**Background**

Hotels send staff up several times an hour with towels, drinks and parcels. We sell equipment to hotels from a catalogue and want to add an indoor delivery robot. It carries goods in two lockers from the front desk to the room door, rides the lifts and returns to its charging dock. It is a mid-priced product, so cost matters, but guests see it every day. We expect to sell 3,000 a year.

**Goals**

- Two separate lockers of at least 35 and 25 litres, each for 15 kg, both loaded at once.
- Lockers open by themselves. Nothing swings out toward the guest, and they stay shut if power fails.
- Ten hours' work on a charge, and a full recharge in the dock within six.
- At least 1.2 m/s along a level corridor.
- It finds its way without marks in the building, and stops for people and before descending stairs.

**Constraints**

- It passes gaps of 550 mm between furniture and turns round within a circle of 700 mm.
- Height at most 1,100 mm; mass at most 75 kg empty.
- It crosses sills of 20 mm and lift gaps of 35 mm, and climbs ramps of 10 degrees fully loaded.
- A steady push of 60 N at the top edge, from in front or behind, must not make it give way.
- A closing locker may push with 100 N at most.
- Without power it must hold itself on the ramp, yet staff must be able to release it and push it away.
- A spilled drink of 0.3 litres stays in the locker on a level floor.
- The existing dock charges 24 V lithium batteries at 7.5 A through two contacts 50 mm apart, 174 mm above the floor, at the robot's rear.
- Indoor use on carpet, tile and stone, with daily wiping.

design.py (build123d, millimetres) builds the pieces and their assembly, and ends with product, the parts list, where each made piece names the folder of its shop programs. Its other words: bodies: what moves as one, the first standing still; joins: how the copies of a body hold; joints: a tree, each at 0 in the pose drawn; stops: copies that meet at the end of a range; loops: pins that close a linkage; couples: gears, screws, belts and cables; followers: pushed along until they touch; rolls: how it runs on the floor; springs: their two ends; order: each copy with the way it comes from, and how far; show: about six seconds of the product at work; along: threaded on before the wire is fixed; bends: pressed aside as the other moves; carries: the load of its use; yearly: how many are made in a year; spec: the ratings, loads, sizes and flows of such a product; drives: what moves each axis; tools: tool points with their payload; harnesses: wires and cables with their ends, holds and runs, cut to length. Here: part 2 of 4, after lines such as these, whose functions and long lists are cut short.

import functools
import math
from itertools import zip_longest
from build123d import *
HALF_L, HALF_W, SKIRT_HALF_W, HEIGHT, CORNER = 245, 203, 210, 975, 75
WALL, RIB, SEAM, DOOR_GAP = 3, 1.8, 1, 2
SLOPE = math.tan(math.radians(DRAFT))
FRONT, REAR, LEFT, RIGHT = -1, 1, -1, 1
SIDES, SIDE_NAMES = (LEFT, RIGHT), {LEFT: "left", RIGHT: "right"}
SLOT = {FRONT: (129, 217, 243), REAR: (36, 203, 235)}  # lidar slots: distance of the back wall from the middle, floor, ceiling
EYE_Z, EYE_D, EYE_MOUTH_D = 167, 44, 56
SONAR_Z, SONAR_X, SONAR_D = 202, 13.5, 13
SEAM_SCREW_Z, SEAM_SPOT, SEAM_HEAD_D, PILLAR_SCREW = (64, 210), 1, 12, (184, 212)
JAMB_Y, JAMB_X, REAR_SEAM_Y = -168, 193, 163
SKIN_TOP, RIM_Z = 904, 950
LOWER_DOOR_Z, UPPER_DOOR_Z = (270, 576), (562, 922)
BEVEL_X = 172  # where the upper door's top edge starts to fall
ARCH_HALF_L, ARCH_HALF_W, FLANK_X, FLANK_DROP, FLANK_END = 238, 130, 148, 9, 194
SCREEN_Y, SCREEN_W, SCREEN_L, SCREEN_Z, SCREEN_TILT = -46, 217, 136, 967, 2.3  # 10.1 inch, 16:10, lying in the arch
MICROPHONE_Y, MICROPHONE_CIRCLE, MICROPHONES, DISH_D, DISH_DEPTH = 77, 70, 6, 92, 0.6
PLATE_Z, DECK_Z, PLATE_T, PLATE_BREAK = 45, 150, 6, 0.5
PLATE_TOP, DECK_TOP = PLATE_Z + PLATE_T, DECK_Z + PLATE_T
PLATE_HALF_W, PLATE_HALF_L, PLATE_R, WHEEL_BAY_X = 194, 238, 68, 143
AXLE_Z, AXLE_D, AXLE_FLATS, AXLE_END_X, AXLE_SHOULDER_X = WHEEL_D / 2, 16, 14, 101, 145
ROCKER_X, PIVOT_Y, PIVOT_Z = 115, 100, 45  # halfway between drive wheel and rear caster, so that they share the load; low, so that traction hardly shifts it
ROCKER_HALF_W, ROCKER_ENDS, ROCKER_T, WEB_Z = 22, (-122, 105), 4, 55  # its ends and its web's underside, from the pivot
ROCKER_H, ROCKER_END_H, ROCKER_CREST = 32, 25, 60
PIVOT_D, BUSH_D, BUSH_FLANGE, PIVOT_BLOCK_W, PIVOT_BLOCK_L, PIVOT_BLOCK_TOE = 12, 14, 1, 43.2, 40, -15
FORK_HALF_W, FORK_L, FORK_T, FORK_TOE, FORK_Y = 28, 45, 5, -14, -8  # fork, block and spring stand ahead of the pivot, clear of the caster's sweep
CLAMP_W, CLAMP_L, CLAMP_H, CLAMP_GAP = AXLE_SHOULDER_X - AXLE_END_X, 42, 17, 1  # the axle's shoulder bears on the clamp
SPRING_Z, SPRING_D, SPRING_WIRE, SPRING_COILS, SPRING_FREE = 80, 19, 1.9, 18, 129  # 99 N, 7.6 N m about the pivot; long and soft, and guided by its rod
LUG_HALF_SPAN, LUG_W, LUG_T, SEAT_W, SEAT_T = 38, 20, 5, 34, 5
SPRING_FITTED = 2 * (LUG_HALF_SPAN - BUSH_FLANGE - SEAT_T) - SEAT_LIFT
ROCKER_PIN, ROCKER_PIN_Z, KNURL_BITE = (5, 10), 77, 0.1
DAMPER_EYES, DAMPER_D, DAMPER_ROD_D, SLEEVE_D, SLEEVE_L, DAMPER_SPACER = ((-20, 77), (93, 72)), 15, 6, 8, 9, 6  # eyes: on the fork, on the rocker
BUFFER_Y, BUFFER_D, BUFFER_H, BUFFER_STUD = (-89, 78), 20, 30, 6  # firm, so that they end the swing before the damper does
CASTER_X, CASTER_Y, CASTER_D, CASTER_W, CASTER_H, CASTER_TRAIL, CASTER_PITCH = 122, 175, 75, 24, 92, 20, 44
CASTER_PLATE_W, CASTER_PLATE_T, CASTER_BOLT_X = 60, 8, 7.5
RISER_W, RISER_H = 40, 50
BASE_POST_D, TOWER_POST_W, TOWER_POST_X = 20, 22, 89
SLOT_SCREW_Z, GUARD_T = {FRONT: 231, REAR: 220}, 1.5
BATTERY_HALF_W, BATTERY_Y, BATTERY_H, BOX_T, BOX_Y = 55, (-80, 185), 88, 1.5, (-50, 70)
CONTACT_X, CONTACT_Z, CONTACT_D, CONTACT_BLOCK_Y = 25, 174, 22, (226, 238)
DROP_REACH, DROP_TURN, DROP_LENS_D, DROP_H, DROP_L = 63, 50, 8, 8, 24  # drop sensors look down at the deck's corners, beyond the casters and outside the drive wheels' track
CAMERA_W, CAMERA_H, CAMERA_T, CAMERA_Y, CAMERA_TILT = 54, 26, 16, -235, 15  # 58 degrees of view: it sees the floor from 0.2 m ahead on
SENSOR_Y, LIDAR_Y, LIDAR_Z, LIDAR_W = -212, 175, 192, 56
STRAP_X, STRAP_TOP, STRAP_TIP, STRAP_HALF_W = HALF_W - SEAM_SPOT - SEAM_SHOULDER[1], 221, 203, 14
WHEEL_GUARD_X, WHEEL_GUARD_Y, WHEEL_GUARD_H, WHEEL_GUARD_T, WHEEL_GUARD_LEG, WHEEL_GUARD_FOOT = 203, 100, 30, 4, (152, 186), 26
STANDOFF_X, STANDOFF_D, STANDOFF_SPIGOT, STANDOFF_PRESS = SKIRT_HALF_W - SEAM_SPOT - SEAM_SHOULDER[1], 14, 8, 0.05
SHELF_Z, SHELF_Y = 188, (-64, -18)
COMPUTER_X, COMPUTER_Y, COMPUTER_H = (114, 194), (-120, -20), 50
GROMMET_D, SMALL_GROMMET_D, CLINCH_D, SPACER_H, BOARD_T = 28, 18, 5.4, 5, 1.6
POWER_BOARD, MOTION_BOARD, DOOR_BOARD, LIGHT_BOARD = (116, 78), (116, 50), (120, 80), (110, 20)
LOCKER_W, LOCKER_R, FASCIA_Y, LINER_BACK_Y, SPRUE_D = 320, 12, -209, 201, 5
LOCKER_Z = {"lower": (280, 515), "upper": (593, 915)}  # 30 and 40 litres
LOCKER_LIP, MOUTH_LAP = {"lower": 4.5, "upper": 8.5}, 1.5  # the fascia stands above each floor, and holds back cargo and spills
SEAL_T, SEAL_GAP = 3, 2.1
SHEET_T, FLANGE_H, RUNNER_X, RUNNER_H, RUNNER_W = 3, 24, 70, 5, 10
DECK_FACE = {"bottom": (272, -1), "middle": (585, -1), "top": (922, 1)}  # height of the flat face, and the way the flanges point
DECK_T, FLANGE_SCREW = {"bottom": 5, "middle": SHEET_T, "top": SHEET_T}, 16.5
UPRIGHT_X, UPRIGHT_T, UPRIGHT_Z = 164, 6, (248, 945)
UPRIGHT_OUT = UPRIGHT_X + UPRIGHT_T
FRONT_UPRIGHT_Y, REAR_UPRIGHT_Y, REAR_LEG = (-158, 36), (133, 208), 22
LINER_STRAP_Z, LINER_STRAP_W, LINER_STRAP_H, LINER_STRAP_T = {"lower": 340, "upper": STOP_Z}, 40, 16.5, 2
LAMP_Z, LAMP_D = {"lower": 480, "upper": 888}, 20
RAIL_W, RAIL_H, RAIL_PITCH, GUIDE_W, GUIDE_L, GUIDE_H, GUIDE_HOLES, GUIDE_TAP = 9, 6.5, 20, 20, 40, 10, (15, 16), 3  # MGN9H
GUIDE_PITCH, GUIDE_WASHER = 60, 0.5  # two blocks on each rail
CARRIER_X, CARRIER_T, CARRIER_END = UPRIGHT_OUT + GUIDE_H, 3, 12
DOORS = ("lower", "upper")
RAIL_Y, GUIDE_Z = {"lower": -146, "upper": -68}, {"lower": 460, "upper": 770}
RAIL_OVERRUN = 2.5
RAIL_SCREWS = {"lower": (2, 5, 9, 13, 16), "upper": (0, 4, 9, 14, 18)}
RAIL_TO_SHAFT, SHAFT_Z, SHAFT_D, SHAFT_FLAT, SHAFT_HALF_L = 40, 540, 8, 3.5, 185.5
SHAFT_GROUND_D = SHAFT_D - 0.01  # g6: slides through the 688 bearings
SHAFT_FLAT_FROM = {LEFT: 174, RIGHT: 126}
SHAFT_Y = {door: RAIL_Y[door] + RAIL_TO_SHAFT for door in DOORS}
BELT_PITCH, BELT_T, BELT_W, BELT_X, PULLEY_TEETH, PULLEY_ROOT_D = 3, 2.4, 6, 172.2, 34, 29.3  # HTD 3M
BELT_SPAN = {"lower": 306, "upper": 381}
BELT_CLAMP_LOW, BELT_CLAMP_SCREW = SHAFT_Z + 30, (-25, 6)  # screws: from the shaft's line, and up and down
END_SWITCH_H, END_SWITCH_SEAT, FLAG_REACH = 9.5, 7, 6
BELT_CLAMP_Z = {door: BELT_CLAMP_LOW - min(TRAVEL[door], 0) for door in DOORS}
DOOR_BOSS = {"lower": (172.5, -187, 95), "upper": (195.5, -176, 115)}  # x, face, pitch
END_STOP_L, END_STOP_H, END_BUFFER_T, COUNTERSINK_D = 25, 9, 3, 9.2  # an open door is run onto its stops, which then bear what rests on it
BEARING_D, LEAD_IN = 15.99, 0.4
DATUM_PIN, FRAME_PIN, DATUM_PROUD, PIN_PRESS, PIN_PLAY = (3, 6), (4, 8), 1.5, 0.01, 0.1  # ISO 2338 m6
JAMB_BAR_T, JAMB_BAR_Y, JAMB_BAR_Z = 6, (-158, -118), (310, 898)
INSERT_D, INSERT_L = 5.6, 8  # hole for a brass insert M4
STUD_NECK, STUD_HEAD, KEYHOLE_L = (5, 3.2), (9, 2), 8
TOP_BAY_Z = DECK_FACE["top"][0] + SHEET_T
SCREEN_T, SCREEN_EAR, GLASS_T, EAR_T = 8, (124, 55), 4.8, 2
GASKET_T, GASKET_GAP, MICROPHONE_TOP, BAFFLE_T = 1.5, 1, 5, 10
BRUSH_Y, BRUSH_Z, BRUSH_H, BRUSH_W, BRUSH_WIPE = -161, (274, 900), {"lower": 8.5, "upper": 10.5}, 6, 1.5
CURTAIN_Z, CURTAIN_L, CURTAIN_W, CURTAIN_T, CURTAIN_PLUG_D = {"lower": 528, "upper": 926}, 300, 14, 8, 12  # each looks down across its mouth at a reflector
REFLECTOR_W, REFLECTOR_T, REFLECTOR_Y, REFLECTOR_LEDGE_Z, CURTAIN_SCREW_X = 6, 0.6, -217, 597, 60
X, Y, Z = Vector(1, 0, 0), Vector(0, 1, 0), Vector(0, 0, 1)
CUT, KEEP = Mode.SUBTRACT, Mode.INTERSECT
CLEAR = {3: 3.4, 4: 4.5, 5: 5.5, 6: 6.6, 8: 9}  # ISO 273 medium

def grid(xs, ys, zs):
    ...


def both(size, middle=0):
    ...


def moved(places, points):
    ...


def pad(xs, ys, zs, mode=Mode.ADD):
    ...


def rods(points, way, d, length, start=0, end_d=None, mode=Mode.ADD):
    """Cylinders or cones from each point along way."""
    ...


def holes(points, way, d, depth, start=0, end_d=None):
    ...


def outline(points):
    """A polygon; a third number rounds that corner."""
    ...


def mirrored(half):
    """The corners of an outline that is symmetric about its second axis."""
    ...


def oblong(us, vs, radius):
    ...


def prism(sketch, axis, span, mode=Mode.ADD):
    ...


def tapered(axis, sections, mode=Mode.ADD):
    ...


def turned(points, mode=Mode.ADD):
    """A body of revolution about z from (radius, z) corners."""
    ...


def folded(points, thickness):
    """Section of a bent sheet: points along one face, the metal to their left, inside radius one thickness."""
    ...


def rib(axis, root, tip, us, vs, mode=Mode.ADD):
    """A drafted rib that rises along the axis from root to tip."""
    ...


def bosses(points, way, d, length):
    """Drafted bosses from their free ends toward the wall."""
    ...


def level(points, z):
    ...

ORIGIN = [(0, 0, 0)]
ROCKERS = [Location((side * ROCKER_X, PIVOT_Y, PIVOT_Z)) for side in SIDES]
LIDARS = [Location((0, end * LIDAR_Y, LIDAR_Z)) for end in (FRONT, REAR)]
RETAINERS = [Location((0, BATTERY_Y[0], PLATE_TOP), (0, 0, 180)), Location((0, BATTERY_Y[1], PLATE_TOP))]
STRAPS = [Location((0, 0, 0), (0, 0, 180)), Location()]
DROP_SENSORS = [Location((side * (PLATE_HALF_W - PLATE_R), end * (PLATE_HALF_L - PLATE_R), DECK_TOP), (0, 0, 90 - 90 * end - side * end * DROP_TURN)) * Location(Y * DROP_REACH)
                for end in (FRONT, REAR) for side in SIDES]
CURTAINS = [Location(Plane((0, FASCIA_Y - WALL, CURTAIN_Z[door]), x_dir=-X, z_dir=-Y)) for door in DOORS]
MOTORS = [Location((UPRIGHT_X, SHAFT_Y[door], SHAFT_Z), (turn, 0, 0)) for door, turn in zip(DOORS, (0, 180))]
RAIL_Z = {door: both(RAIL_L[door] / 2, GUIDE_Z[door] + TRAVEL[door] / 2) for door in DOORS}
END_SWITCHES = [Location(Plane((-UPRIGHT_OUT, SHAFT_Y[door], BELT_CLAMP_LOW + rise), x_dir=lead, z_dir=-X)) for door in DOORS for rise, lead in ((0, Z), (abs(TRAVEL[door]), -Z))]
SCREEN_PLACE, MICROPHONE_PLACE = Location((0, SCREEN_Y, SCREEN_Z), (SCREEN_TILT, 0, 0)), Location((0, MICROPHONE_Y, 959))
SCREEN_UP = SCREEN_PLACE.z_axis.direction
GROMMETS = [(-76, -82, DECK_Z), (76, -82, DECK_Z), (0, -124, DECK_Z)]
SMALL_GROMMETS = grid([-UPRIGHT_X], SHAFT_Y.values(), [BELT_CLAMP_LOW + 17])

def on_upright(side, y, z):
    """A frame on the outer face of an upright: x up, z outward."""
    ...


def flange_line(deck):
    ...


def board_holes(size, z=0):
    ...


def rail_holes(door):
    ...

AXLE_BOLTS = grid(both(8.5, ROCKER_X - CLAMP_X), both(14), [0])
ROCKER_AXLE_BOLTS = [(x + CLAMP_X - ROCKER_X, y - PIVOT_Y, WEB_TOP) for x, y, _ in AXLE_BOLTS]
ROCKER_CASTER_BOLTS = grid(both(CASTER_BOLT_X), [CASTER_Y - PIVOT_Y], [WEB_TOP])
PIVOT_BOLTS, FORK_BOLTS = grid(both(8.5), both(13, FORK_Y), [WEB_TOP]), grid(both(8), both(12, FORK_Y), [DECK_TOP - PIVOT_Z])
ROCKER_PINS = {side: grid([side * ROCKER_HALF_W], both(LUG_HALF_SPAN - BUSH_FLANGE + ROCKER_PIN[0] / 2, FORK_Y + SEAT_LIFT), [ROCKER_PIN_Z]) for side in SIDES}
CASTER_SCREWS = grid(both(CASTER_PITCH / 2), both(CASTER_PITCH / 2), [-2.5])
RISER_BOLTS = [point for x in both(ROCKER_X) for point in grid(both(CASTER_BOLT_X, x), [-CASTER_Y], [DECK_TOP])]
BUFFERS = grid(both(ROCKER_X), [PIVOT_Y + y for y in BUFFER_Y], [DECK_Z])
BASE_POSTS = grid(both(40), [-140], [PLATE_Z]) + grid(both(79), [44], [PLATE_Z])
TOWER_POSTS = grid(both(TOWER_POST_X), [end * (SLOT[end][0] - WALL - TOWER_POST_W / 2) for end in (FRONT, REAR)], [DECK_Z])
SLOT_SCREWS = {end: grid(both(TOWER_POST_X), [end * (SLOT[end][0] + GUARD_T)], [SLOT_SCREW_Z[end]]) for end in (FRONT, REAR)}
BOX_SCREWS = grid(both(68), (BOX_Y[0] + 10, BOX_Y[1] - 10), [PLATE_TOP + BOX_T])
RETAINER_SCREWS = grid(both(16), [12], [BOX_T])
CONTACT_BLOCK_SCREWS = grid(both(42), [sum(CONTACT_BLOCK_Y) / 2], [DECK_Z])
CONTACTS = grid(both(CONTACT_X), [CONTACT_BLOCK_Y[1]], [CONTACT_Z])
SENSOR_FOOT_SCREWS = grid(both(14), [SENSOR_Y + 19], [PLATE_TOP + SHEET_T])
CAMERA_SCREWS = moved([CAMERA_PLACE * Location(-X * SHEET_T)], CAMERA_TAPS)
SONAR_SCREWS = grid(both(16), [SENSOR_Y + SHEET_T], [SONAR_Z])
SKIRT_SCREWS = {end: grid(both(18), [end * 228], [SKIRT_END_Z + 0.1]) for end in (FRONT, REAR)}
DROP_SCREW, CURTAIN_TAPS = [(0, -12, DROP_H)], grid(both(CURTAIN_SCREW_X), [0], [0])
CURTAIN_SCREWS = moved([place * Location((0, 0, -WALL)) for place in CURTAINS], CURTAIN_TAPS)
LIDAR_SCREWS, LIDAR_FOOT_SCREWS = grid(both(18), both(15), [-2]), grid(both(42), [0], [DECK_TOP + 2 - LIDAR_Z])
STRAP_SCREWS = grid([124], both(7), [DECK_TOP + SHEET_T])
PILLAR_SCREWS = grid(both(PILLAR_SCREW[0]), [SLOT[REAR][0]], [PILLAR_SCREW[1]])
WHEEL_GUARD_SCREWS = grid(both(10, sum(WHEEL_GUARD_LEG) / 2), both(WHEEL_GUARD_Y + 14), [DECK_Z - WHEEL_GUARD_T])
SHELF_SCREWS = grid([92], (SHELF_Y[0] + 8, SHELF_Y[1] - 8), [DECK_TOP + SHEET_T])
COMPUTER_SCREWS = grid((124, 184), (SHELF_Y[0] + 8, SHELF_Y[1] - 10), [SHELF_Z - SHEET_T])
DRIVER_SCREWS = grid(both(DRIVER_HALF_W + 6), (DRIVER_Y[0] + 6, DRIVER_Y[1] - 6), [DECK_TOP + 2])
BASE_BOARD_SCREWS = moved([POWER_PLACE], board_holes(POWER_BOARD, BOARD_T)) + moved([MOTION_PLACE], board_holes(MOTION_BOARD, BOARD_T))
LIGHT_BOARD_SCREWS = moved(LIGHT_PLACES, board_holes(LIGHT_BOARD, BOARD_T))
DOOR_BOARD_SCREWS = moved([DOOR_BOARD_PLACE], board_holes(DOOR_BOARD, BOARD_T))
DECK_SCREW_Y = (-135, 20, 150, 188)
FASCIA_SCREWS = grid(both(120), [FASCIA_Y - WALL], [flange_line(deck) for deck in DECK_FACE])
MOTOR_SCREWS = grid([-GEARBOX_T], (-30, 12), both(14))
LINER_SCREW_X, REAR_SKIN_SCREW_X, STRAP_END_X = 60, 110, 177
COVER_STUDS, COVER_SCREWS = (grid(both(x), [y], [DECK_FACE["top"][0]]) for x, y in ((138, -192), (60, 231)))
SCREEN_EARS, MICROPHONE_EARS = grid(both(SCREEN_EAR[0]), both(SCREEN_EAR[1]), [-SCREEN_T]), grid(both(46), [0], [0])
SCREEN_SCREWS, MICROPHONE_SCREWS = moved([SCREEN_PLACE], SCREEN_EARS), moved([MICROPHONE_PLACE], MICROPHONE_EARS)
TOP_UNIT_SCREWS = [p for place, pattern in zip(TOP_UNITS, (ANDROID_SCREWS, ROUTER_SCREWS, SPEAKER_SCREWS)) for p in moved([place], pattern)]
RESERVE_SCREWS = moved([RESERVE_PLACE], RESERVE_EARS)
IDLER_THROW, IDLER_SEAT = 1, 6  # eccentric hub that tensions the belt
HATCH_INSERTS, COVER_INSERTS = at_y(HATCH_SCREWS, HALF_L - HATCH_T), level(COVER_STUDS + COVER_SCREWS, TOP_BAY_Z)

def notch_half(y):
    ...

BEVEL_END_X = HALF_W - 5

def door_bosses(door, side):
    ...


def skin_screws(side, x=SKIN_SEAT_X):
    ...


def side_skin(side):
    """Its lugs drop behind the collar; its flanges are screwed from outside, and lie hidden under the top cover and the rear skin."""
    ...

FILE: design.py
def make_jamb_bar():
    """Bonded inside a side skin, where the carriers leave no room for rests"""
    with BuildPart() as bar:
        pad(both(JAMB_BAR_T / 2), JAMB_BAR_Y, JAMB_BAR_Z)
    return bar.part


def make_left_skin():
    return side_skin(LEFT)


def make_right_skin():
    return side_skin(RIGHT)


# ---------------------------------------------------------------- top
ARCH_R = (ARCH_HALF_L ** 2 + (HEIGHT - RIM_Z) ** 2) / (2 * (HEIGHT - RIM_Z))
SOUND_HOLES = grid(range(-30, 31, 6), [HALF_L + 1], [TOP_BAY_Z + 9])


def top_plan(inset):
    return oblong(both(HALF_W - inset), both(HALF_L - inset), CORNER - inset)


def arch(inset):
    """The crown of the top: an arc along y, with flanks that fall to the rim."""
    crown = ARCH_R - inset
    foot = crown - (HEIGHT - RIM_Z) - 1
    with BuildPart() as dome:
        profile = outline(mirrored([(FLANK_END, foot - 20), (FLANK_END, foot), (FLANK_X, crown - FLANK_DROP, 60), (ARCH_HALF_W, crown, 30 - inset)]))
        axis = Axis((0, 0, HEIGHT - ARCH_R), X)
        revolve((Plane.XZ.shift_origin(axis.position) * profile).rotate(axis, -15), axis, 30)
        prism(top_plan(WALL + 1), Z, (RIM_Z - inset - 0.5, HEIGHT + 1), KEEP)
    return dome.part


@functools.cache
def top_body(inset):
    with BuildPart() as body:
        tapered(Z, [(SKIN_TOP + SEAM, top_plan(inset)), (RIM_Z - inset, top_plan(inset + 0.8))])
        fillet(body.edges().group_by(Axis.Z)[-1], 3.5 - inset)
        add(arch(inset))
    return body.part


def screen_window(grown, y=0):
    return oblong(both(SCREEN_W / 2 + grown), both(SCREEN_L / 2 + grown, y), 1.5 + grown)


def microphone_ring():
    return [place.position for place in PolarLocations(MICROPHONE_CIRCLE / 2, MICROPHONES, start_angle=90)]


def microphone_ports():
    with BuildPart() as ports:
        rods(moved([MICROPHONE_PLACE], microphone_ring()), Z, 2.8, 12, start=MICROPHONE_TOP, end_d=2.4)
    return ports.part


def door_cutout():
    return outline(mirrored([(BEVEL_END_X, SKIN_TOP), (BEVEL_END_X, SKIN_TOP + SEAM), (BEVEL_X, UPPER_DOOR_Z[1] + SEAM)]))


def top_fittings():
    """The screen's frame, the microphones' ducts and the screw bosses"""
    with BuildPart() as inside:
        loft([Plane(SCREEN_PLACE).offset(rise) * screen_window(grown) for rise, grown in ((GASKET_GAP, WALL), (8, WALL + 1))], ruled=True)
        bosses(COVER_INSERTS, Z, 10, 45)
        bosses(moved([MICROPHONE_PLACE * Location((0, 0, MICROPHONE_TOP + GASKET_GAP))], microphone_ring()), Z, 8, 9)
        rods(SCREEN_SCREWS, SCREEN_UP, 5.6, 16, start=EAR_T, end_d=7.3)
        bosses([(x, y, z + EAR_T) for x, y, z in MICROPHONE_SCREWS], Z, 6, 14)
        holes(COVER_INSERTS, Z, INSERT_D, INSERT_L + 0.5)
        holes(COVER_INSERTS, Z, INSERT_D - 0.4, 40, end_d=INSERT_D - 1.4)
        holes(SCREEN_SCREWS, SCREEN_UP, 2.7, 12, start=EAR_T, end_d=1.6)
        holes(MICROPHONE_SCREWS, Z, 2.55, 16, end_d=2.2)
        add(top_body(1), mode=KEEP)
    return inside.part


def screen_well():
    with BuildPart() as well:
        tapered(Z, [(SCREEN_Z - 4, screen_window(0.4, SCREEN_Y)), (HEIGHT + 1, screen_window(0.7, SCREEN_Y))])
    return well.part


def microphone_dish():
    with BuildPart() as dish:
        rods([(0, MICROPHONE_Y, RIM_Z)], Z, DISH_D, HEIGHT - RIM_Z)
        add(arch(DISH_DEPTH), mode=CUT)
    return dish.part


def make_top_cover():
    """Slides forward into two keyholes, and is screwed from behind the rear skin."""
    with BuildPart() as cover:
        add(top_body(0))
        add(microphone_dish(), mode=CUT)
        add(top_body(WALL), mode=CUT)
        add(top_fittings())
        add(screen_well(), mode=CUT)
        prism(door_cutout(), Y, both(HALF_L + 1), CUT)
        holes(SOUND_HOLES, -Y, 3, 6)
        add(microphone_ports(), mode=CUT)
    return cover.part


def make_screen_gasket():
    with BuildPart() as gasket:
        prism(screen_window(5), Z, (0, GASKET_T))
        prism(screen_window(0.5), Z, (0, GASKET_T), CUT)
    return gasket.part


def make_microphone_gasket():
    return ring(3, 7.5, GASKET_T)


def make_baffle():
    """Closes the side channel above the brush strip"""
    with BuildPart() as block:
        prism(oblong((UPRIGHT_OUT, HALF_W - WALL - 1.5), (SKIN_TOP + SEAM, UPRIGHT_Z[1]), 2), Y, both(BAFFLE_T / 2))
    return block.part


def make_touchscreen():
    with BuildPart() as screen:
        prism(oblong(both(SCREEN_W / 2 + 9), both(SCREEN_L / 2 + 8), 3), Z, (-SCREEN_T, 0))
        prism(screen_window(0), Z, (0, GLASS_T))
        for y in both(SCREEN_EAR[1]):
            prism(oblong(both(SCREEN_EAR[0] + 5), both(6, y), 3), Z, (-SCREEN_T, EAR_T - SCREEN_T))
        pad(both(30), (18, 58), (-SCREEN_T - 10, -SCREEN_T))
        holes(SCREEN_EARS, Z, 3.2, EAR_T)
        sockets("Touchscreen")
    return screen.part


# ---------------------------------------------------------------- chassis
def through_plate(z, thickness, patterns):
    for d, points in patterns:
        holes(level(points, z), Z, d, thickness)


def wheel_bay(reach, radius=8):
    return [(PLATE_HALF_W, -reach, 5), (WHEEL_BAY_X, -reach, radius), (WHEEL_BAY_X, reach, radius), (PLATE_HALF_W, reach, 5)]


def make_chassis_deck():
    half = [(33, SENSOR_Y + 9, 5), (33, -PLATE_HALF_L, 5), (PLATE_HALF_W, -PLATE_HALF_L, PLATE_R), *wheel_bay(78), (PLATE_HALF_W, PLATE_HALF_L, PLATE_R)]
    with BuildPart() as deck:
        prism(outline(mirrored(half)), Z, (DECK_Z, DECK_TOP))
        for place in DROP_SENSORS:
            extrude(place * oblong(both(DROP_LENS_D / 2 + 0.3), (-DROP_LENS_D / 2 - 0.3, DROP_L), DROP_LENS_D / 2), amount=-PLATE_T, mode=CUT)
        through_plate(DECK_Z, PLATE_T, [
            (GROMMET_D, GROMMETS),
            (CLEAR[8], BASE_POSTS + TOWER_POSTS),
            (12, moved(RETAINERS[1:], RETAINER_SCREWS)),  # for the driver
            (CLEAR[6], RISER_BOLTS + moved(ROCKERS, FORK_BOLTS)),
            (CLEAR[4], CONTACT_BLOCK_SCREWS),
            (BUFFER_STUD, BUFFERS),
            (5, moved(STRAPS, WHEEL_GUARD_SCREWS)),
            (4, moved(LIDARS, LIDAR_FOOT_SCREWS) + moved(STRAPS, STRAP_SCREWS) + SHELF_SCREWS + DRIVER_SCREWS),
            (3, BASE_BOARD_SCREWS + LIGHT_BOARD_SCREWS + moved(DROP_SENSORS, DROP_SCREW))])
    return deck.part


def make_base_plate():
    sweep = CASTER_D / 2 + CASTER_TRAIL + 7
    spine, wing, clamp_x, fork_x = CASTER_X - sweep, CASTER_Y - sweep, AXLE_END_X - 5, ROCKER_X - FORK_HALF_W - 7
    rear = [(clamp_x, 58, 8), (fork_x, 58, 6), (fork_x, wing, 8), (spine, wing, 12), (spine, PLATE_HALF_L, 8)]
    front = [(spine, -PLATE_HALF_L, 8), (spine, -88, 25), (clamp_x, -88, 8)]
    with BuildPart() as plate:
        prism(outline(mirrored(front + rear)), Z, (PLATE_Z, PLATE_TOP))
        chamfer(plate.edges().group_by(Axis.Z)[0], PLATE_BREAK)  # a hand under the skirt meets this edge
        through_plate(PLATE_Z, PLATE_T, [
            (CLEAR[8], BASE_POSTS),
            (4, BOX_SCREWS + moved(RETAINERS, RETAINER_SCREWS) + SENSOR_FOOT_SCREWS + SKIRT_SCREWS[FRONT] + SKIRT_SCREWS[REAR])])
    return plate.part


BASE_POST_L, TOWER_POST_L = DECK_Z - PLATE_TOP, DECK_FACE["bottom"][0] - DECK_T["bottom"] - DECK_TOP
POST_THREAD, POST_DRILL, EDGE_BREAK = 20, 24, 0.8
SHELL_TAPS, SHELL_THREAD, SHELL_DRILL = [((0, end * TOWER_POST_W / 2, z - DECK_TOP), -Y * end) for end, z in SLOT_SCREW_Z.items()], 8, 11


def tap_ends(length):
    for z, way in ((0, Z), (length, -Z)):
        holes([(0, 0, z)], way, 8, POST_THREAD)
        holes([(0, 0, z)], way, 6.8, POST_DRILL)


def make_base_post():
    with BuildPart() as bar:
        rods(ORIGIN, Z, BASE_POST_D, BASE_POST_L)
        chamfer(bar.edges().filter_by(GeomType.CIRCLE), EDGE_BREAK)
        tap_ends(BASE_POST_L)
    return bar.part


def make_tower_post():
    """Tapped on two flats, so that one piece takes the back wall of either shell's slot."""
    with BuildPart() as bar:
        pad(both(TOWER_POST_W / 2), both(TOWER_POST_W / 2), (0, TOWER_POST_L))
        tap_ends(TOWER_POST_L)
        for point, way in SHELL_TAPS:
            holes([point], way, 4, SHELL_THREAD)
            holes([point], way, 3.3, SHELL_DRILL)
    return bar.part


def make_rocker():
    """Carries the drive wheel and the rear caster; both flanges are tapped for the damper, so that one piece serves both sides."""
    (nose, tail), crest, low = ROCKER_ENDS, WEB_Z + ROCKER_H, WEB_Z + ROCKER_END_H
    with BuildPart() as rocker:
        prism(folded([(-ROCKER_HALF_W, crest), (-ROCKER_HALF_W, WEB_Z), (ROCKER_HALF_W, WEB_Z), (ROCKER_HALF_W, crest)], ROCKER_T), Y, ROCKER_ENDS)
        prism(outline([(nose, WEB_Z), (tail, WEB_Z), (tail, low, 4), (ROCKER_CREST, crest, 40), (-ROCKER_CREST, crest, 40), (nose, low, 4)]), X, both(ROCKER_HALF_W), KEEP)
        through_plate(WEB_Z, ROCKER_T, [(CLEAR[6], ROCKER_AXLE_BOLTS + ROCKER_CASTER_BOLTS + PIVOT_BOLTS)])
        holes(ROCKER_PINS[LEFT], X, ROCKER_PIN[0], 2 * ROCKER_HALF_W)
        holes([(-ROCKER_HALF_W, *DAMPER_EYES[1])], X, 6, 2 * ROCKER_HALF_W)
    return rocker.part


FORK_TOP = DECK_Z - PIVOT_Z


def make_pivot_fork():
    """Hangs from the deck astride the rocker, and holds the pin under it."""
    with BuildPart() as fork:
        prism(folded(mirrored([(FORK_HALF_W, FORK_TOE), (FORK_HALF_W, FORK_TOP)]), FORK_T), Y, both(FORK_L / 2, FORK_Y))
        holes([(-FORK_HALF_W, 0, 0)], X, PIVOT_D, 2 * FORK_HALF_W)
        holes([(-FORK_HALF_W, *DAMPER_EYES[0])], X, 6, 2 * FORK_HALF_W)
        through_plate(FORK_TOP - FORK_T, FORK_T, [(CLEAR[6], FORK_BOLTS)])
    return fork.part


PIVOT_BLOCK_Z, PIVOT_BLOCK_TAP = (PIVOT_BLOCK_TOE, WEB_Z), (15, 19)


def make_pivot_block():
    with BuildPart() as block:
        pad(both(PIVOT_BLOCK_W / 2), both(PIVOT_BLOCK_L / 2, FORK_Y), PIVOT_BLOCK_Z)
        holes([(-PIVOT_BLOCK_W / 2, 0, 0)], X, BUSH_D, PIVOT_BLOCK_W)
        for side in SIDES:
            holes([(side * PIVOT_BLOCK_W / 2, 0, 0)], -X * side, BUSH_D + 1, 0.5, end_d=BUSH_D)
        for d, depth in zip((6, 5), PIVOT_BLOCK_TAP):
            holes(level(PIVOT_BOLTS, WEB_Z), -Z, d, depth)
    return block.part


PIN_R = PIVOT_D / 2 - 0.04  # runs in the bushes once they have closed in their seats
PIN_HEAD, PIN_GROOVE, PIN_END = (9, 3), (4.5, 0.5, 1.7), 3.5  # groove for a DIN 6799 clip, size 9; groove and end count from the grip
PIN_GRIP, ROD_GRIP, PIN_CENTRE = 2 * FORK_HALF_W, 2 * (LUG_HALF_SPAN + LUG_T), 2.6


def headed_pin(grip):
    (head_r, head_h), (groove_r, groove_from, groove_to), length = PIN_HEAD, PIN_GROOVE, grip + PIN_END
    with BuildPart() as pin:
        turned([(0, -head_h), (head_r, -head_h), (head_r, 0), (PIN_R, 0), (PIN_R, grip + groove_from), (groove_r, grip + groove_from), (groove_r, grip + groove_to),
                (PIN_R, grip + groove_to), (PIN_R, length - 0.5), (PIN_R - 0.5, length), (0, length)])
    return pin.part


def make_pivot_pin():
    return headed_pin(PIN_GRIP)


def make_spring_rod():
    with BuildPart() as rod:
        add(headed_pin(ROD_GRIP))
        holes([(0, 0, ROD_GRIP + PIN_END)], -Z, 3, PIN_CENTRE - 0.1, end_d=0.1)  # centre hole, 60 degrees
    return rod.part


def make_spring_bracket():
    """Nut plate of the fork. Its lugs hold the rod, and the preloaded spring between both seats."""
    top, toe, (front, rear) = FORK_TOP - FORK_T, SPRING_Z - LUG_W / 2, both(ROD_GRIP / 2, FORK_Y)
    with BuildPart() as bracket:
        prism(folded([(rear, toe), (rear, top), (front, top), (front, toe)], LUG_T), X, both(LUG_W / 2))
        prism(oblong(both(15), both(20, FORK_Y), 3), Z, (top - LUG_T, top))
        holes([(0, front, SPRING_Z)], Y, PIVOT_D, ROD_GRIP)
        through_plate(top - LUG_T, LUG_T, [(6, FORK_BOLTS)])
    return bracket.part


def make_spring_seat():
    """Slides on the rod with a bush. The rocker's pins push one seat or the other off its lug, so the spring is squeezed either way."""
    with BuildPart() as plate:
        prism(oblong(both(SEAT_W / 2), both(LUG_W / 2), 2), Z, (-SEAT_T, 0))
        holes(ORIGIN, -Z, BUSH_D, SEAT_T)
    return plate.part


def ring(bore, outside, height):
    with BuildPart() as tube:
        rods(ORIGIN, Z, outside, height)
        holes(ORIGIN, Z, bore, height)
    return tube.part

def make_rocker_spring():
    """The coil's envelope at its fitted length"""
    return ring(SPRING_D - 2 * SPRING_WIRE, SPRING_D, SPRING_FITTED)


AXLE_SLOT = (AXLE_D + 0.1, (AXLE_FLATS - CLAMP_GAP) / 2)


def axle_jaw(hole):
    with BuildPart() as jaw:
        pad(both(CLAMP_W / 2), both(CLAMP_L / 2), (-CLAMP_H, 0))
        pad(both(CLAMP_W / 2), both(AXLE_SLOT[0] / 2), (-AXLE_SLOT[1], 0), CUT)
        holes(AXLE_BOLTS, -Z, hole, CLAMP_H)
    return jaw.part


def make_axle_saddle():
    return axle_jaw(CLEAR[6])


def make_axle_cap():
    return axle_jaw(6)


def make_caster_plate():
    with BuildPart() as plate:
        prism(oblong(both(CASTER_PLATE_W / 2), both(CASTER_PLATE_W / 2), 6), Z, (0, CASTER_PLATE_T))
        through_plate(0, CASTER_PLATE_T, [(5, CASTER_SCREWS), (6, grid(both(CASTER_BOLT_X, ROCKER_X - CASTER_X), [0], [0]))])
    return plate.part


def make_caster_riser():
    with BuildPart() as block:
        pad(both(RISER_W / 2), both(CASTER_PLATE_W / 2), both(RISER_H / 2))
        holes(grid(both(CASTER_BOLT_X), [0], [RISER_H / 2]), -Z, CLEAR[6], RISER_H)
    return block.part


def hat(foot, half, height, thickness):
    return folded([(-foot, 0), (-half, 0), (-half, height), (half, height), (half, 0), (foot, 0)], thickness)


def make_battery_box():
    with BuildPart() as box:
        prism(hat(76, BATTERY_HALF_W + 0.5, BATTERY_H + 2, BOX_T), Y, BOX_Y)
        through_plate(0, BOX_T, [(CLEAR[4], BOX_SCREWS), (BASE_POST_D + 2, BASE_POSTS)])
    return box.part


def make_battery_pad():
    with BuildPart() as cushion:
        prism(oblong(both(45), both(50), 5), Z, (0, 3))
    return cushion.part


def make_battery_retainer():
    with BuildPart() as angle:
        prism(folded([(0, 25), (0, 0), (20, 0)], BOX_T), X, both(25))
        through_plate(0, BOX_T, [(CLEAR[4], RETAINER_SCREWS)])
    return angle.part


CONTACT_BLOCK_HALF, CONTACT_BLOCK_H, CONTACT_BLOCK_TAP, CONTACT_STUD = 50, 35, (12, 15), 22


def make_contact_block():
    with BuildPart() as block:
        pad(both(CONTACT_BLOCK_HALF), CONTACT_BLOCK_Y, (DECK_TOP, DECK_TOP + CONTACT_BLOCK_H))
        holes(CONTACTS, -Y, CLEAR[5], CONTACT_BLOCK_Y[1] - CONTACT_BLOCK_Y[0])
        for d, depth in zip((4, 3.3), CONTACT_BLOCK_TAP):
            holes(level(CONTACT_BLOCK_SCREWS, DECK_TOP), Z, d, depth)
    return block.part


CONTACT_H = HALF_L - CONTACT_BLOCK_Y[1]


def make_charging_contact():
    r = CONTACT_D / 2
    with BuildPart() as contact:
        turned([(0, -CONTACT_H), (r - 1, -CONTACT_H), (r, 1 - CONTACT_H), (r, 0), (2.5, 0), (2.5, CONTACT_STUD - 0.6), (1.9, CONTACT_STUD), (0, CONTACT_STUD)])
    return contact.part


def make_sensor_bracket():
    """Its ear holds the camera, tilted down."""
    ear = -CAMERA_W / 2 - SHEET_T
    with BuildPart() as bracket:
        prism(folded([(SENSOR_Y, SONAR_Z + 9), (SENSOR_Y, PLATE_TOP), (SENSOR_Y + 28, PLATE_TOP)], SHEET_T), X, both(24))
        through_plate(PLATE_TOP, SHEET_T, [(CLEAR[4], SENSOR_FOOT_SCREWS)])
        prism(folded([(0, SENSOR_Y + SHEET_T), (ear, SENSOR_Y + SHEET_T), (ear, CAMERA_Y)], SHEET_T), Z, both(CAMERA_H / 2, EYE_Z + 2))
        holes(CAMERA_SCREWS, X, CLEAR[3], SHEET_T)
        holes(SONAR_SCREWS, -Y, CLEAR[3], SHEET_T)
    return bracket.part


def make_lidar_bracket():
    height = LIDAR_Z - DECK_TOP - 2
    with BuildPart() as bracket:
        prism(hat(50, 29, height, 2), Y, both(22))
        through_plate(0, 2, [(CLEAR[4], LIDAR_FOOT_SCREWS)])
        through_plate(height, 2, [(CLEAR[3], LIDAR_SCREWS)])
    return bracket.part


def slot_guard(end):
    """Slides in from the side and shuts the shell's notch behind the lidar."""
    back, floor, ceiling = SLOT[end]
    lean = (HALF_L - back) * SLOPE
    low, high = round(floor + lean + 0.2, 1), round(ceiling - lean - 2.2, 1)
    with BuildPart() as guard:
        prism(folded([(end * back, high), (end * back, low), (end * (LIDAR_Y - LIDAR_W / 2 - 2), low)][::end], GUARD_T), X, both(round(notch_half(back)) + 2))
        prism(oblong(both(TOWER_POST_X + 8), (low + 3 * GUARD_T, high), 3), Y, (end * back, end * (back + GUARD_T)))
        holes(SLOT_SCREWS[end], -Y * end, CLEAR[4], GUARD_T)
    return guard.part


def make_front_slot_guard():
    return slot_guard(FRONT)


def make_rear_slot_guard():
    return slot_guard(REAR)


def seam_strap(side):
    """Reaches over the wheel to the seam's upper screw; its ear takes the end of the rear slot's back wall."""
    under, back = STRAP_TOP - SHEET_T, SLOT[REAR][0] - WALL
    path = [(116, DECK_TOP), (WHEEL_BAY_X - 2, DECK_TOP), (WHEEL_BAY_X - 2, under), (STRAP_X - SHEET_T, under), (STRAP_X - SHEET_T, STRAP_TIP)]
    with BuildPart() as strap:
        prism(folded([(side * x, z) for x, z in path][::side], SHEET_T), Y, both(STRAP_HALF_W))
        prism(folded([(back, STRAP_TIP), (back, STRAP_TOP), (0, STRAP_TOP)], SHEET_T), X, both(6, side * PILLAR_SCREW[0]))
        through_plate(DECK_TOP, SHEET_T, [(CLEAR[4], moved(STRAPS, STRAP_SCREWS))])
        holes([(side * STRAP_X, 0, SEAM_SCREW_Z[1])], -X * side, 4, SHEET_T)
        holes(PILLAR_SCREWS, -Y, 4, WALL + SHEET_T)
    return strap.part


def make_left_seam_strap():
    return seam_strap(LEFT)


def make_right_seam_strap():
    return seam_strap(RIGHT)


def make_wheel_guard():
    """Hangs from the deck ahead of the wheel and behind it, backs the skirts, and takes the seam's lower screw."""
    heel, (low, high), inner = WHEEL_GUARD_LEG[0], both(WHEEL_GUARD_H / 2, SEAM_SCREW_Z[0]), WHEEL_GUARD_Y - WHEEL_GUARD_T
    with BuildPart() as guard:
        prism(folded([(heel, -WHEEL_GUARD_Y), (WHEEL_GUARD_X, -WHEEL_GUARD_Y), (WHEEL_GUARD_X, WHEEL_GUARD_Y), (heel, WHEEL_GUARD_Y)], WHEEL_GUARD_T), Z, (low, high))
        for end in (FRONT, REAR):
            prism(folded([(end * (inner + WHEEL_GUARD_FOOT), DECK_Z), (end * inner, DECK_Z), (end * inner, low)][::end], WHEEL_GUARD_T), X, WHEEL_GUARD_LEG)
        holes(WHEEL_GUARD_SCREWS, Z, CLEAR[5], WHEEL_GUARD_T)
        holes([(WHEEL_GUARD_X, 0, SEAM_SCREW_Z[0])], -X, STANDOFF_SPIGOT, WHEEL_GUARD_T)
    return guard.part


STANDOFF_H = STANDOFF_X - WHEEL_GUARD_X


def make_seam_standoff():
    r = (STANDOFF_SPIGOT + STANDOFF_PRESS) / 2
    with BuildPart() as standoff:
        turned([(2, -STANDOFF_H), (STANDOFF_D / 2, -STANDOFF_H), (STANDOFF_D / 2, 0), (r, 0), (r, WHEEL_GUARD_T - LEAD_IN), (r - LEAD_IN, WHEEL_GUARD_T), (2, WHEEL_GUARD_T)])
    return standoff.part


def make_computer_shelf():
    with BuildPart() as shelf:
        prism(folded([(84, DECK_TOP), (108, DECK_TOP), (108, SHELF_Z - SHEET_T), (COMPUTER_X[1] - 2, SHELF_Z - SHEET_T)], SHEET_T), Y, SHELF_Y)
        through_plate(DECK_TOP, SHEET_T, [(CLEAR[4], SHELF_SCREWS)])
        through_plate(SHELF_Z - SHEET_T, SHEET_T, [(CLEAR[3], COMPUTER_SCREWS)])
    return shelf.part


# ---------------------------------------------------------------- tower frame
DECK_REAR_Y, DECK_NOSE_HALF = 204, 150


def tower_deck(name, flanges, fascia_hole):
    """A tray with a front flange and side flanges over the given stretches of y."""
    (face, way), thickness = DECK_FACE[name], DECK_T[name]
    tip = face + way * FLANGE_H
    span, relief = (face, tip), UPRIGHT_X - 3 * thickness
    prism(folded([(-UPRIGHT_X, tip), (-UPRIGHT_X, face), (UPRIGHT_X, face), (UPRIGHT_X, tip)][::way], thickness), Y, (flanges[0][0], DECK_REAR_Y))
    for (_, gap_from), (gap_to, _) in zip(flanges, flanges[1:]):
        for side in SIDES:
            prism(oblong((side * relief, side * HALF_W), (gap_from, gap_to), 2), Z, span, CUT)
    prism(folded([(FASCIA_Y, tip), (FASCIA_Y, face), (0, face)][::way], thickness), X, both(DECK_NOSE_HALF))
    for side in SIDES:
        holes(grid([side * UPRIGHT_X], DECK_SCREW_Y, [flange_line(name)]), -X * side, CLEAR[5], thickness)
    holes(FASCIA_SCREWS, Y, fascia_hole, WALL + thickness)


def make_bottom_deck():
    with BuildPart() as deck:
        tower_deck("bottom", [(FRONT_UPRIGHT_Y[0], DECK_REAR_Y)], 4)
        holes(level(TOWER_POSTS, DECK_FACE["bottom"][0]), -Z, CLEAR[8], DECK_T["bottom"])
    return deck.part


def frame_pins(side):
    """The middle deck's dowels bring the bearing seats of both uprights into line."""
    return grid([side * UPRIGHT_OUT], (-84, 5), [flange_line("middle")])


def make_middle_deck():
    (a, b), (c, d) = (both(12, SHAFT_Y[door]) for door in DOORS)
    with BuildPart() as deck:
        tower_deck("middle", [(FRONT_UPRIGHT_Y[0], a), (b, c), (d, DECK_REAR_Y)], CLINCH_D)
        through_plate(DECK_FACE["middle"][0] - SHEET_T, SHEET_T, [(3, DOOR_BOARD_SCREWS + RESERVE_SCREWS)])
        for side in SIDES:
            holes(frame_pins(side), -X * side, FRAME_PIN[0] + PIN_PLAY, UPRIGHT_T + SHEET_T)
    return deck.part


def make_top_deck():
    slot = STUD_NECK[0] / 2 + 0.2
    with BuildPart() as deck:
        tower_deck("top", [FRONT_UPRIGHT_Y, (REAR_UPRIGHT_Y[0], DECK_REAR_Y)], CLINCH_D)
        prism(oblong(both(CURTAIN_SCREW_X + 8), both(30, FASCIA_Y), 4), Z, both(FLANGE_H, TOP_BAY_Z), CUT)  # for the light curtain's plug and screws
        for x, y, z in COVER_SCREWS:
            prism(oblong(both(12, x), (DECK_REAR_Y - 10, y + 7), 4), Z, (z, TOP_BAY_Z))
        for x, y, z in COVER_STUDS:
            prism(oblong(both(slot, x), (y - slot, y + KEYHOLE_L), slot - 0.5), Z, (z, TOP_BAY_Z), CUT)
            holes([(x, y + KEYHOLE_L, z)], Z, STUD_HEAD[0] + 1, SHEET_T)
        through_plate(DECK_FACE["top"][0], SHEET_T, [(3, TOP_UNIT_SCREWS), (CLEAR[4], COVER_SCREWS)])
    return deck.part


def rail_screws(door, side):
    return grid([side * (UPRIGHT_OUT + 3)], [RAIL_Y[door]], [RAIL_Z[door][0] + rail_holes(door)[k] for k in RAIL_SCREWS[door]])


def datum_pins(door, side):
    """The rail is pushed against two dowels, low enough for its blocks to pass."""
    return grid([side * (UPRIGHT_OUT + DATUM_PROUD)], [RAIL_Y[door] + (RAIL_W + DATUM_PIN[0]) / 2], (RAIL_Z[door][0] + 20, RAIL_Z[door][1] - 20))


END_STOP_HOLES = grid(both(6, END_BUFFER_T + END_STOP_L / 2), [0], [END_STOP_H])


def end_stops(door, side):
    """Frames where the guide blocks' travel ends, x pointing on."""
    return [on_upright(side, RAIL_Y[door], z - way * RAIL_OVERRUN) * Rot(0, 0, 90 - 90 * way) for z, way in zip(RAIL_Z[door], (-1, 1))]


def idler_screw(door, side):
    return (side * (UPRIGHT_OUT + IDLER_SEAT), SHAFT_Y[door] - side * IDLER_THROW, SHAFT_Z + BELT_SPAN[door])


END_SWITCH_HOLES = grid([0], both(7), [END_SWITCH_SEAT])
END_SWITCH_SCREWS = moved(END_SWITCHES, END_SWITCH_HOLES)


def through_upright(side, d, points):
    holes([(side * UPRIGHT_X, y, z) for _, y, z in points], X * side, d, UPRIGHT_T)


def frame_holes(side, span):
    """Taps for the decks and the side skin, in one upright."""
    through_upright(side, 5, grid([0], [y for y in DECK_SCREW_Y if span[0] < y < span[1]], [flange_line(deck) for deck in DECK_FACE]))
    through_upright(side, 4, [point for point in skin_screws(side) if span[0] < point[1] < span[1]])


def front_upright(side):
    span = (side * UPRIGHT_X, side * UPRIGHT_OUT)
    with BuildPart() as plate:
        prism(oblong(FRONT_UPRIGHT_Y, UPRIGHT_Z, 3), X, span)
        prism(oblong((BRUSH_Y - BRUSH_W / 2 - 1, 0), (BRUSH_Z[0] - 2, BRUSH_Z[1] + 2), 2), X, span)  # the inner brush strip sticks to this tongue
        prism(oblong((-120, -20), (290, 360), 15), X, span, CUT)
        frame_holes(side, FRONT_UPRIGHT_Y)
        through_upright(side, FRAME_PIN[0] - PIN_PRESS, frame_pins(side))
        for door in DOORS:
            through_upright(side, BEARING_D, [(0, SHAFT_Y[door], SHAFT_Z)])  # seat of a 688 bearing, 16 K7
            holes([(side * UPRIGHT_OUT, SHAFT_Y[door], SHAFT_Z)], -X * side, BEARING_D + 2 * LEAD_IN, LEAD_IN, end_d=BEARING_D)
            through_upright(side, DATUM_PIN[0] - PIN_PRESS, datum_pins(door, side))
            through_upright(side, 4, [idler_screw(door, side), *moved(end_stops(door, side), END_STOP_HOLES)])
            through_upright(side, 3, rail_screws(door, side))
        if side == LEFT:
            through_upright(side, SMALL_GROMMET_D, SMALL_GROMMETS)
            through_upright(side, 3, END_SWITCH_SCREWS)
        else:
            through_upright(side, 4, moved(MOTORS, MOTOR_SCREWS))
    return plate.part


def make_left_front_upright():
    return front_upright(LEFT)


def make_right_front_upright():
    return front_upright(RIGHT)


def rear_upright_section(side):
    (front, rear), toe = REAR_UPRIGHT_Y, UPRIGHT_X + REAR_LEG
    corners = [(UPRIGHT_X, front, 0.5), (UPRIGHT_OUT, front, 0.5), (UPRIGHT_OUT, rear - UPRIGHT_T, 2), (toe, rear - UPRIGHT_T, 0.5), (toe, rear, 0.5), (UPRIGHT_X, rear, 2)]
    return outline([(side * x, y, r) for x, y, r in corners])


def rear_upright(side):
    with BuildPart() as angle:
        prism(rear_upright_section(side), Z, UPRIGHT_Z)
        frame_holes(side, REAR_UPRIGHT_Y)
        holes(grid([side * STRAP_END_X], [REAR_UPRIGHT_Y[1]], LINER_STRAP_Z.values()), -Y, 4, UPRIGHT_T)
    return angle.part


def make_left_rear_upright():
    return rear_upright(LEFT)


def make_right_rear_upright():
    return rear_upright(RIGHT)


def make_liner_strap():
    """A channel with flat ears; its flanges take a blow on the stop button."""
    half = LINER_STRAP_W / 2
    with BuildPart() as strap:
        prism(folded([(-half, LINER_STRAP_H), (-half, 0), (half, 0), (half, LINER_STRAP_H)], LINER_STRAP_T), X, both(UPRIGHT_OUT))
        prism(oblong(both(STRAP_END_X + 6), both(half - 3 * LINER_STRAP_T), 4), Z, (0, LINER_STRAP_T))
        through_plate(0, LINER_STRAP_T, [(d, grid(both(x), [0], [0])) for d, x in ((3.9, LINER_SCREW_X), (CLINCH_D, REAR_SKIN_SCREW_X), (CLEAR[4], STRAP_END_X))])
    return strap.part


LINER_RIM_Y = FASCIA_Y + SEAL_GAP


def locker_section(door, grown, y, lip=0):
    k = grown - (y - FASCIA_Y) * SLOPE
    low, high = LOCKER_Z[door]
    return y, oblong(both(LOCKER_W / 2 + k), (low + lip - k, high + k), LOCKER_R + k)


@functools.cache
def locker_body(door, grown):
    with BuildPart() as body:
        tapered(Y, [locker_section(door, grown, y) for y in (LINER_RIM_Y, LINER_BACK_Y - WALL + grown)])
        fillet(body.edges().group_by(Axis.Y)[-1], 5 + grown)
    return body.part


def sprue_point(door):
    """The sprue is cut off level with the screw bosses."""
    return (0, REAR_UPRIGHT_Y[1], sum(LOCKER_Z[door]) / 2)


def liner(door):
    points = grid(both(LINER_SCREW_X), [REAR_UPRIGHT_Y[1]], [LINER_STRAP_Z[door]])
    with BuildPart() as tub:
        add(locker_body(door, WALL))
        add(locker_body(door, 0), mode=CUT)
        bosses(points, -Y, 7, 8)
        bosses([sprue_point(door)], -Y, SPRUE_D, 8)
        holes(points, -Y, 2.8, 7.8)
        holes([(0, LINER_BACK_Y, LAMP_Z[door])], -Y, LAMP_D + 0.3, WALL)
    return tub.part


def make_lower_liner():
    return liner("lower")


def make_upper_liner():
    return liner("upper")


def locker_seal(door):
    """Closed-cell foam on the fascia's back; the strap behind the liner presses its rim in."""
    with BuildPart() as seal:
        for grown, mode in ((WALL + 0.4, Mode.ADD), (-MOUTH_LAP, CUT)):
            prism(locker_section(door, grown, FASCIA_Y)[1], Y, (FASCIA_Y, FASCIA_Y + SEAL_T), mode)
    return seal.part


def make_lower_seal():
    return locker_seal("lower")


def make_upper_seal():
    return locker_seal("upper")


def make_liner_runner():
    """A rubber wedge that takes up the draft of the liner's floor."""
    ends = (15, 390)
    with BuildPart() as runner:
        prism(outline([(ends[0], 0), (ends[1], 0), *((y, RUNNER_H + y * SLOPE) for y in reversed(ends))]), X, both(RUNNER_W / 2))
    return runner.part


FASCIA_HALF, FASCIA_LIP = UPRIGHT_X + 2.5, 8


def make_fascia():
    face, lip = FASCIA_Y - WALL, FASCIA_Y + FASCIA_LIP
    with BuildPart() as frame:
        prism(outline(mirrored([(FASCIA_HALF - 0.2, face, 3), (FASCIA_HALF, lip), (UPRIGHT_X + 0.6, lip), (UPRIGHT_X - 0.6, FASCIA_Y)])), Z, UPRIGHT_Z)
        for door in DOORS:
            tapered(Y, [locker_section(door, grown - MOUTH_LAP, y, LOCKER_LIP[door]) for grown, y in ((1, face), (0, FASCIA_Y))], CUT)
        rib(Y, face, face - CURTAIN_T, both(CURTAIN_L / 2 + 1), (REFLECTOR_LEDGE_Z - RIB, REFLECTOR_LEDGE_Z))
        holes(moved(CURTAINS, ORIGIN), Y, CURTAIN_PLUG_D + 0.5, WALL)
        holes(CURTAIN_SCREWS, -Y, CLEAR[3], WALL)
        holes(FASCIA_SCREWS, Y, CLEAR[4], WALL)
    return frame.part


# ---------------------------------------------------------------- door drives
def carrier_section(door):
    inner, outer, foot = CARRIER_X, CARRIER_X + CARRIER_T, DOOR_BOSS[door][1]
    rear, heel = SHAFT_Y[door] - 19.5, foot + CARRIER_T
    if door == "lower":
        step = FRONT_UPRIGHT_Y[0] - 1
        corners = [(outer, rear), (outer, step - 3), (inner, step - 4), (inner, foot), (168.5, foot), (168.5, heel), (inner - 3, heel), (inner - 3, step - 1), (inner, step), (inner, rear)]
    else:
        step, web = RAIL_Y[door] - 13, JAMB_X - 5
        corners = [(outer, rear), (outer, step), (web + 3, step), (web + 3, heel), (199.2, heel), (199.2, foot), (web, foot), (web, step - 3), (inner, step - 3), (inner, rear)]
    return outline([(x, y, 0.5) for x, y in corners])


def carrier_half_length(door):
    return BELT_CLAMP_Z[door] - GUIDE_Z[door] + CARRIER_END


def guide_screws(door, side, z):
    heights = [height for middle in both(GUIDE_PITCH / 2, z) for height in both(GUIDE_HOLES[1] / 2, middle)]
    return grid([side * (CARRIER_X + CARRIER_T + GUIDE_WASHER)], both(GUIDE_HOLES[0] / 2, RAIL_Y[door]), heights)


def belt_clamp_screws(door, side, z):
    return grid([side * (CARRIER_X + CARRIER_T + 2)], [SHAFT_Y[door] + BELT_CLAMP_SCREW[0]], both(BELT_CLAMP_SCREW[1], z))


def carrier(door):
    """Tapped for the belt clamp at both ends, so that one piece serves both sides."""
    half = carrier_half_length(door)
    with BuildPart() as profile:
        prism(carrier_section(door), Z, both(half))
        holes(guide_screws(door, RIGHT, 0), -X, CLEAR[3], CARRIER_T + GUIDE_WASHER)
        for z in both(half - CARRIER_END):
            holes(belt_clamp_screws(door, RIGHT, z), -X, 3, CARRIER_T + 2)
        holes([(x, y, z - GUIDE_Z[door]) for x, y, z in door_bosses(door, RIGHT)], Y, 3.2, CARRIER_T)
    return profile.part


def make_lower_carrier():
    return carrier("lower")


def make_upper_carrier():
    return carrier("upper")


def make_belt_clamp():
    """Two jaws astride the belt, the inner one toothed; its slots take up a whole tooth's pitch. x = 0 on the carrier, y = 0 on the shaft's line."""
    root, back, reach = -PULLEY_ROOT_D / 2, -PULLEY_ROOT_D / 2 - BELT_T, -11.5
    def jaw(k):
        teeth = [(root - depth + k, n * BELT_PITCH + z) for n in range(-2, 3) for depth, z in ((0, k / 2 - 0.9), (0.9, k / 2 - 0.4), (0.9, 0.4 - k / 2), (0, 0.9 - k / 2))]
        return outline([(root + k, k - 9), *teeth, (root + k, 9 - k), (root + 2 - k, 9 - k), (root + 2 - k, k - 9)])
    with BuildPart() as clamp:
        prism(oblong((BELT_CLAMP_SCREW[0] - 4.5, FLAG_REACH), both(CARRIER_END), 1.5), X, (0, 2))
        rib(X, 0, reach, (back - 2, back), both(9))
        tapered(X, [(0, jaw(0)), (reach, jaw(-reach * SLOPE))])
        with BuildSketch(Plane.YZ):
            with Locations(*((BELT_CLAMP_SCREW[0], z) for z in both(BELT_CLAMP_SCREW[1]))):
                SlotCenterToCenter(BELT_PITCH, CLEAR[3], rotation=90)
        extrude(amount=2, mode=CUT)
    return clamp.part


def make_end_stop():
    with BuildPart() as block:
        pad((END_BUFFER_T, END_BUFFER_T + END_STOP_L), both(GUIDE_W / 2), (0, END_STOP_H))
        holes(END_STOP_HOLES, -Z, CLEAR[4], END_STOP_H)
        holes(END_STOP_HOLES, -Z, COUNTERSINK_D, (COUNTERSINK_D - CLEAR[4]) / 2, end_d=CLEAR[4])
    return block.part


def make_end_buffer():
    """Sticks to the end stop astride the rail, and meets the guide block's end face."""
    with BuildPart() as cushion:
        pad((0, END_BUFFER_T), both(GUIDE_W / 2), (1, END_STOP_H))
        pad((0, END_BUFFER_T), both(RAIL_W / 2 + 0.3), (0, RAIL_H), CUT)
    return cushion.part


def make_cross_shaft():
    with BuildPart() as shaft:
        rods([(-SHAFT_HALF_L, 0, 0)], X, SHAFT_GROUND_D, 2 * SHAFT_HALF_L)
        chamfer(shaft.edges().filter_by(GeomType.CIRCLE), 0.3)
        for side in SIDES:
            pad((side * SHAFT_FLAT_FROM[side], side * SHAFT_HALF_L), both(SHAFT_D), (-SHAFT_D, -SHAFT_FLAT), CUT)
    return shaft.part


# ---------------------------------------------------------------- circuit boards
BOARD_R, BOARD_HOLE = 2, 3.2
PINS = {  # the nets of each connector, from pin 1 on
    "battery": ("GND", "+BAT"),
    "driver": ("GND", "+24M"),
    "charge": ("+DOCK", "GND"),
    "panel": ("+24L", "+24S", "BUTTON", "GND"),
    "computer": ("+12C", "GND"),
    "edge": ("+24K", "FORWARD"),
    "enable": ("+24K", "FORWARD", "GND"),
    "brake": ("+BRAKE", "GND"),
    "link": ("+12V", "GND", "CANH", "CANL", "COIL_LOW", "BUTTON", "BRAKE_OFF", "STOP_SENSE", "VOLT_SENSE", "MOTOR_SENSE", "DOCK_SENSE", "EDGE_SENSE"),
    "trunk": ("+BRAKE", "+24S", "CANH", "STOP_OUT", "GND", "GND", "CANL", "STOP_BACK"),
    "can": ("CANH", "CANL", "GND"),
    "serial": ("TX", "RX", "GND"),
    "sonar": ("+3V3", "TRIGGER", "ECHO", "GND"),
    "light": ("+12V", "LIGHT"),
    "top": ("+12T", "GND"),
    "stop": ("STOP_OUT", "STOP_BACK", "+RELEASE", "+BRAKE"),
    "reserve": ("+RESERVE", "GND"),
    "cable": ("+CABLE", "GND"),
    "sill": ("LOWER_BEAM", "LOWER_HAND"),
    "lamps": ("+12V", "LOWER_LAMP", "+12V", "UPPER_LAMP"),
    "curtains": ("+12V", "GND", "LOWER_BEAM", "+12V", "GND", "UPPER_HAND"),
    **{f"{hand} drops": tuple(net for end in ("FRONT", "REAR") for net in ("+12V", "GND", f"{end}_{hand.upper()}")) for hand in SIDE_NAMES.values()},
    **{f"{door} switches": tuple(net for end in ("DOWN", "UP") for net in ("+12V", "GND", f"{door.upper()}_{end}")) for door in DOORS},
    **{f"{door} motor": (f"{door.upper()}_M2", f"{door.upper()}_M1", "GND", "+3V3", f"{door.upper()}_A", f"{door.upper()}_B") for door in DOORS},
}


def bare_board(size):
    with BuildPart() as board:
        prism(oblong(both(size[0] / 2), both(size[1] / 2), BOARD_R), Z, (0, BOARD_T))
        holes(board_holes(size), Z, BOARD_HOLE, BOARD_T)
    return board.part


def make_power_board():
    return bare_board(POWER_BOARD)


def make_motion_board():
    return bare_board(MOTION_BOARD)


def make_door_board():
    return bare_board(DOOR_BOARD)


def make_light_board():
    return bare_board(LIGHT_BOARD)


# ---------------------------------------------------------------- bought units
MOUTHS = {  # wide, high, deep, as the plugs' standards give them
    "XT60": (15.8, 8.4, 8), "Mini-Fit 2x5": (22.4, 9.8, 9), "USB-A": (12.5, 5.1, 12), "USB-C": (8.4, 2.6, 6.5), "RJ45": (11.9, 10, 13), "barrel": (5.7, 5.7, 9.5), "SMA": (9.5, 9.5, 4),
    **{f"JST PH {n}": (2 * n + 2, 4.7, 4.5) for n in (2, 3, 4)}, **{f"JST XH {n}": (2.5 * n + 2.5, 5.9, 5) for n in (2, 3, 6)}}
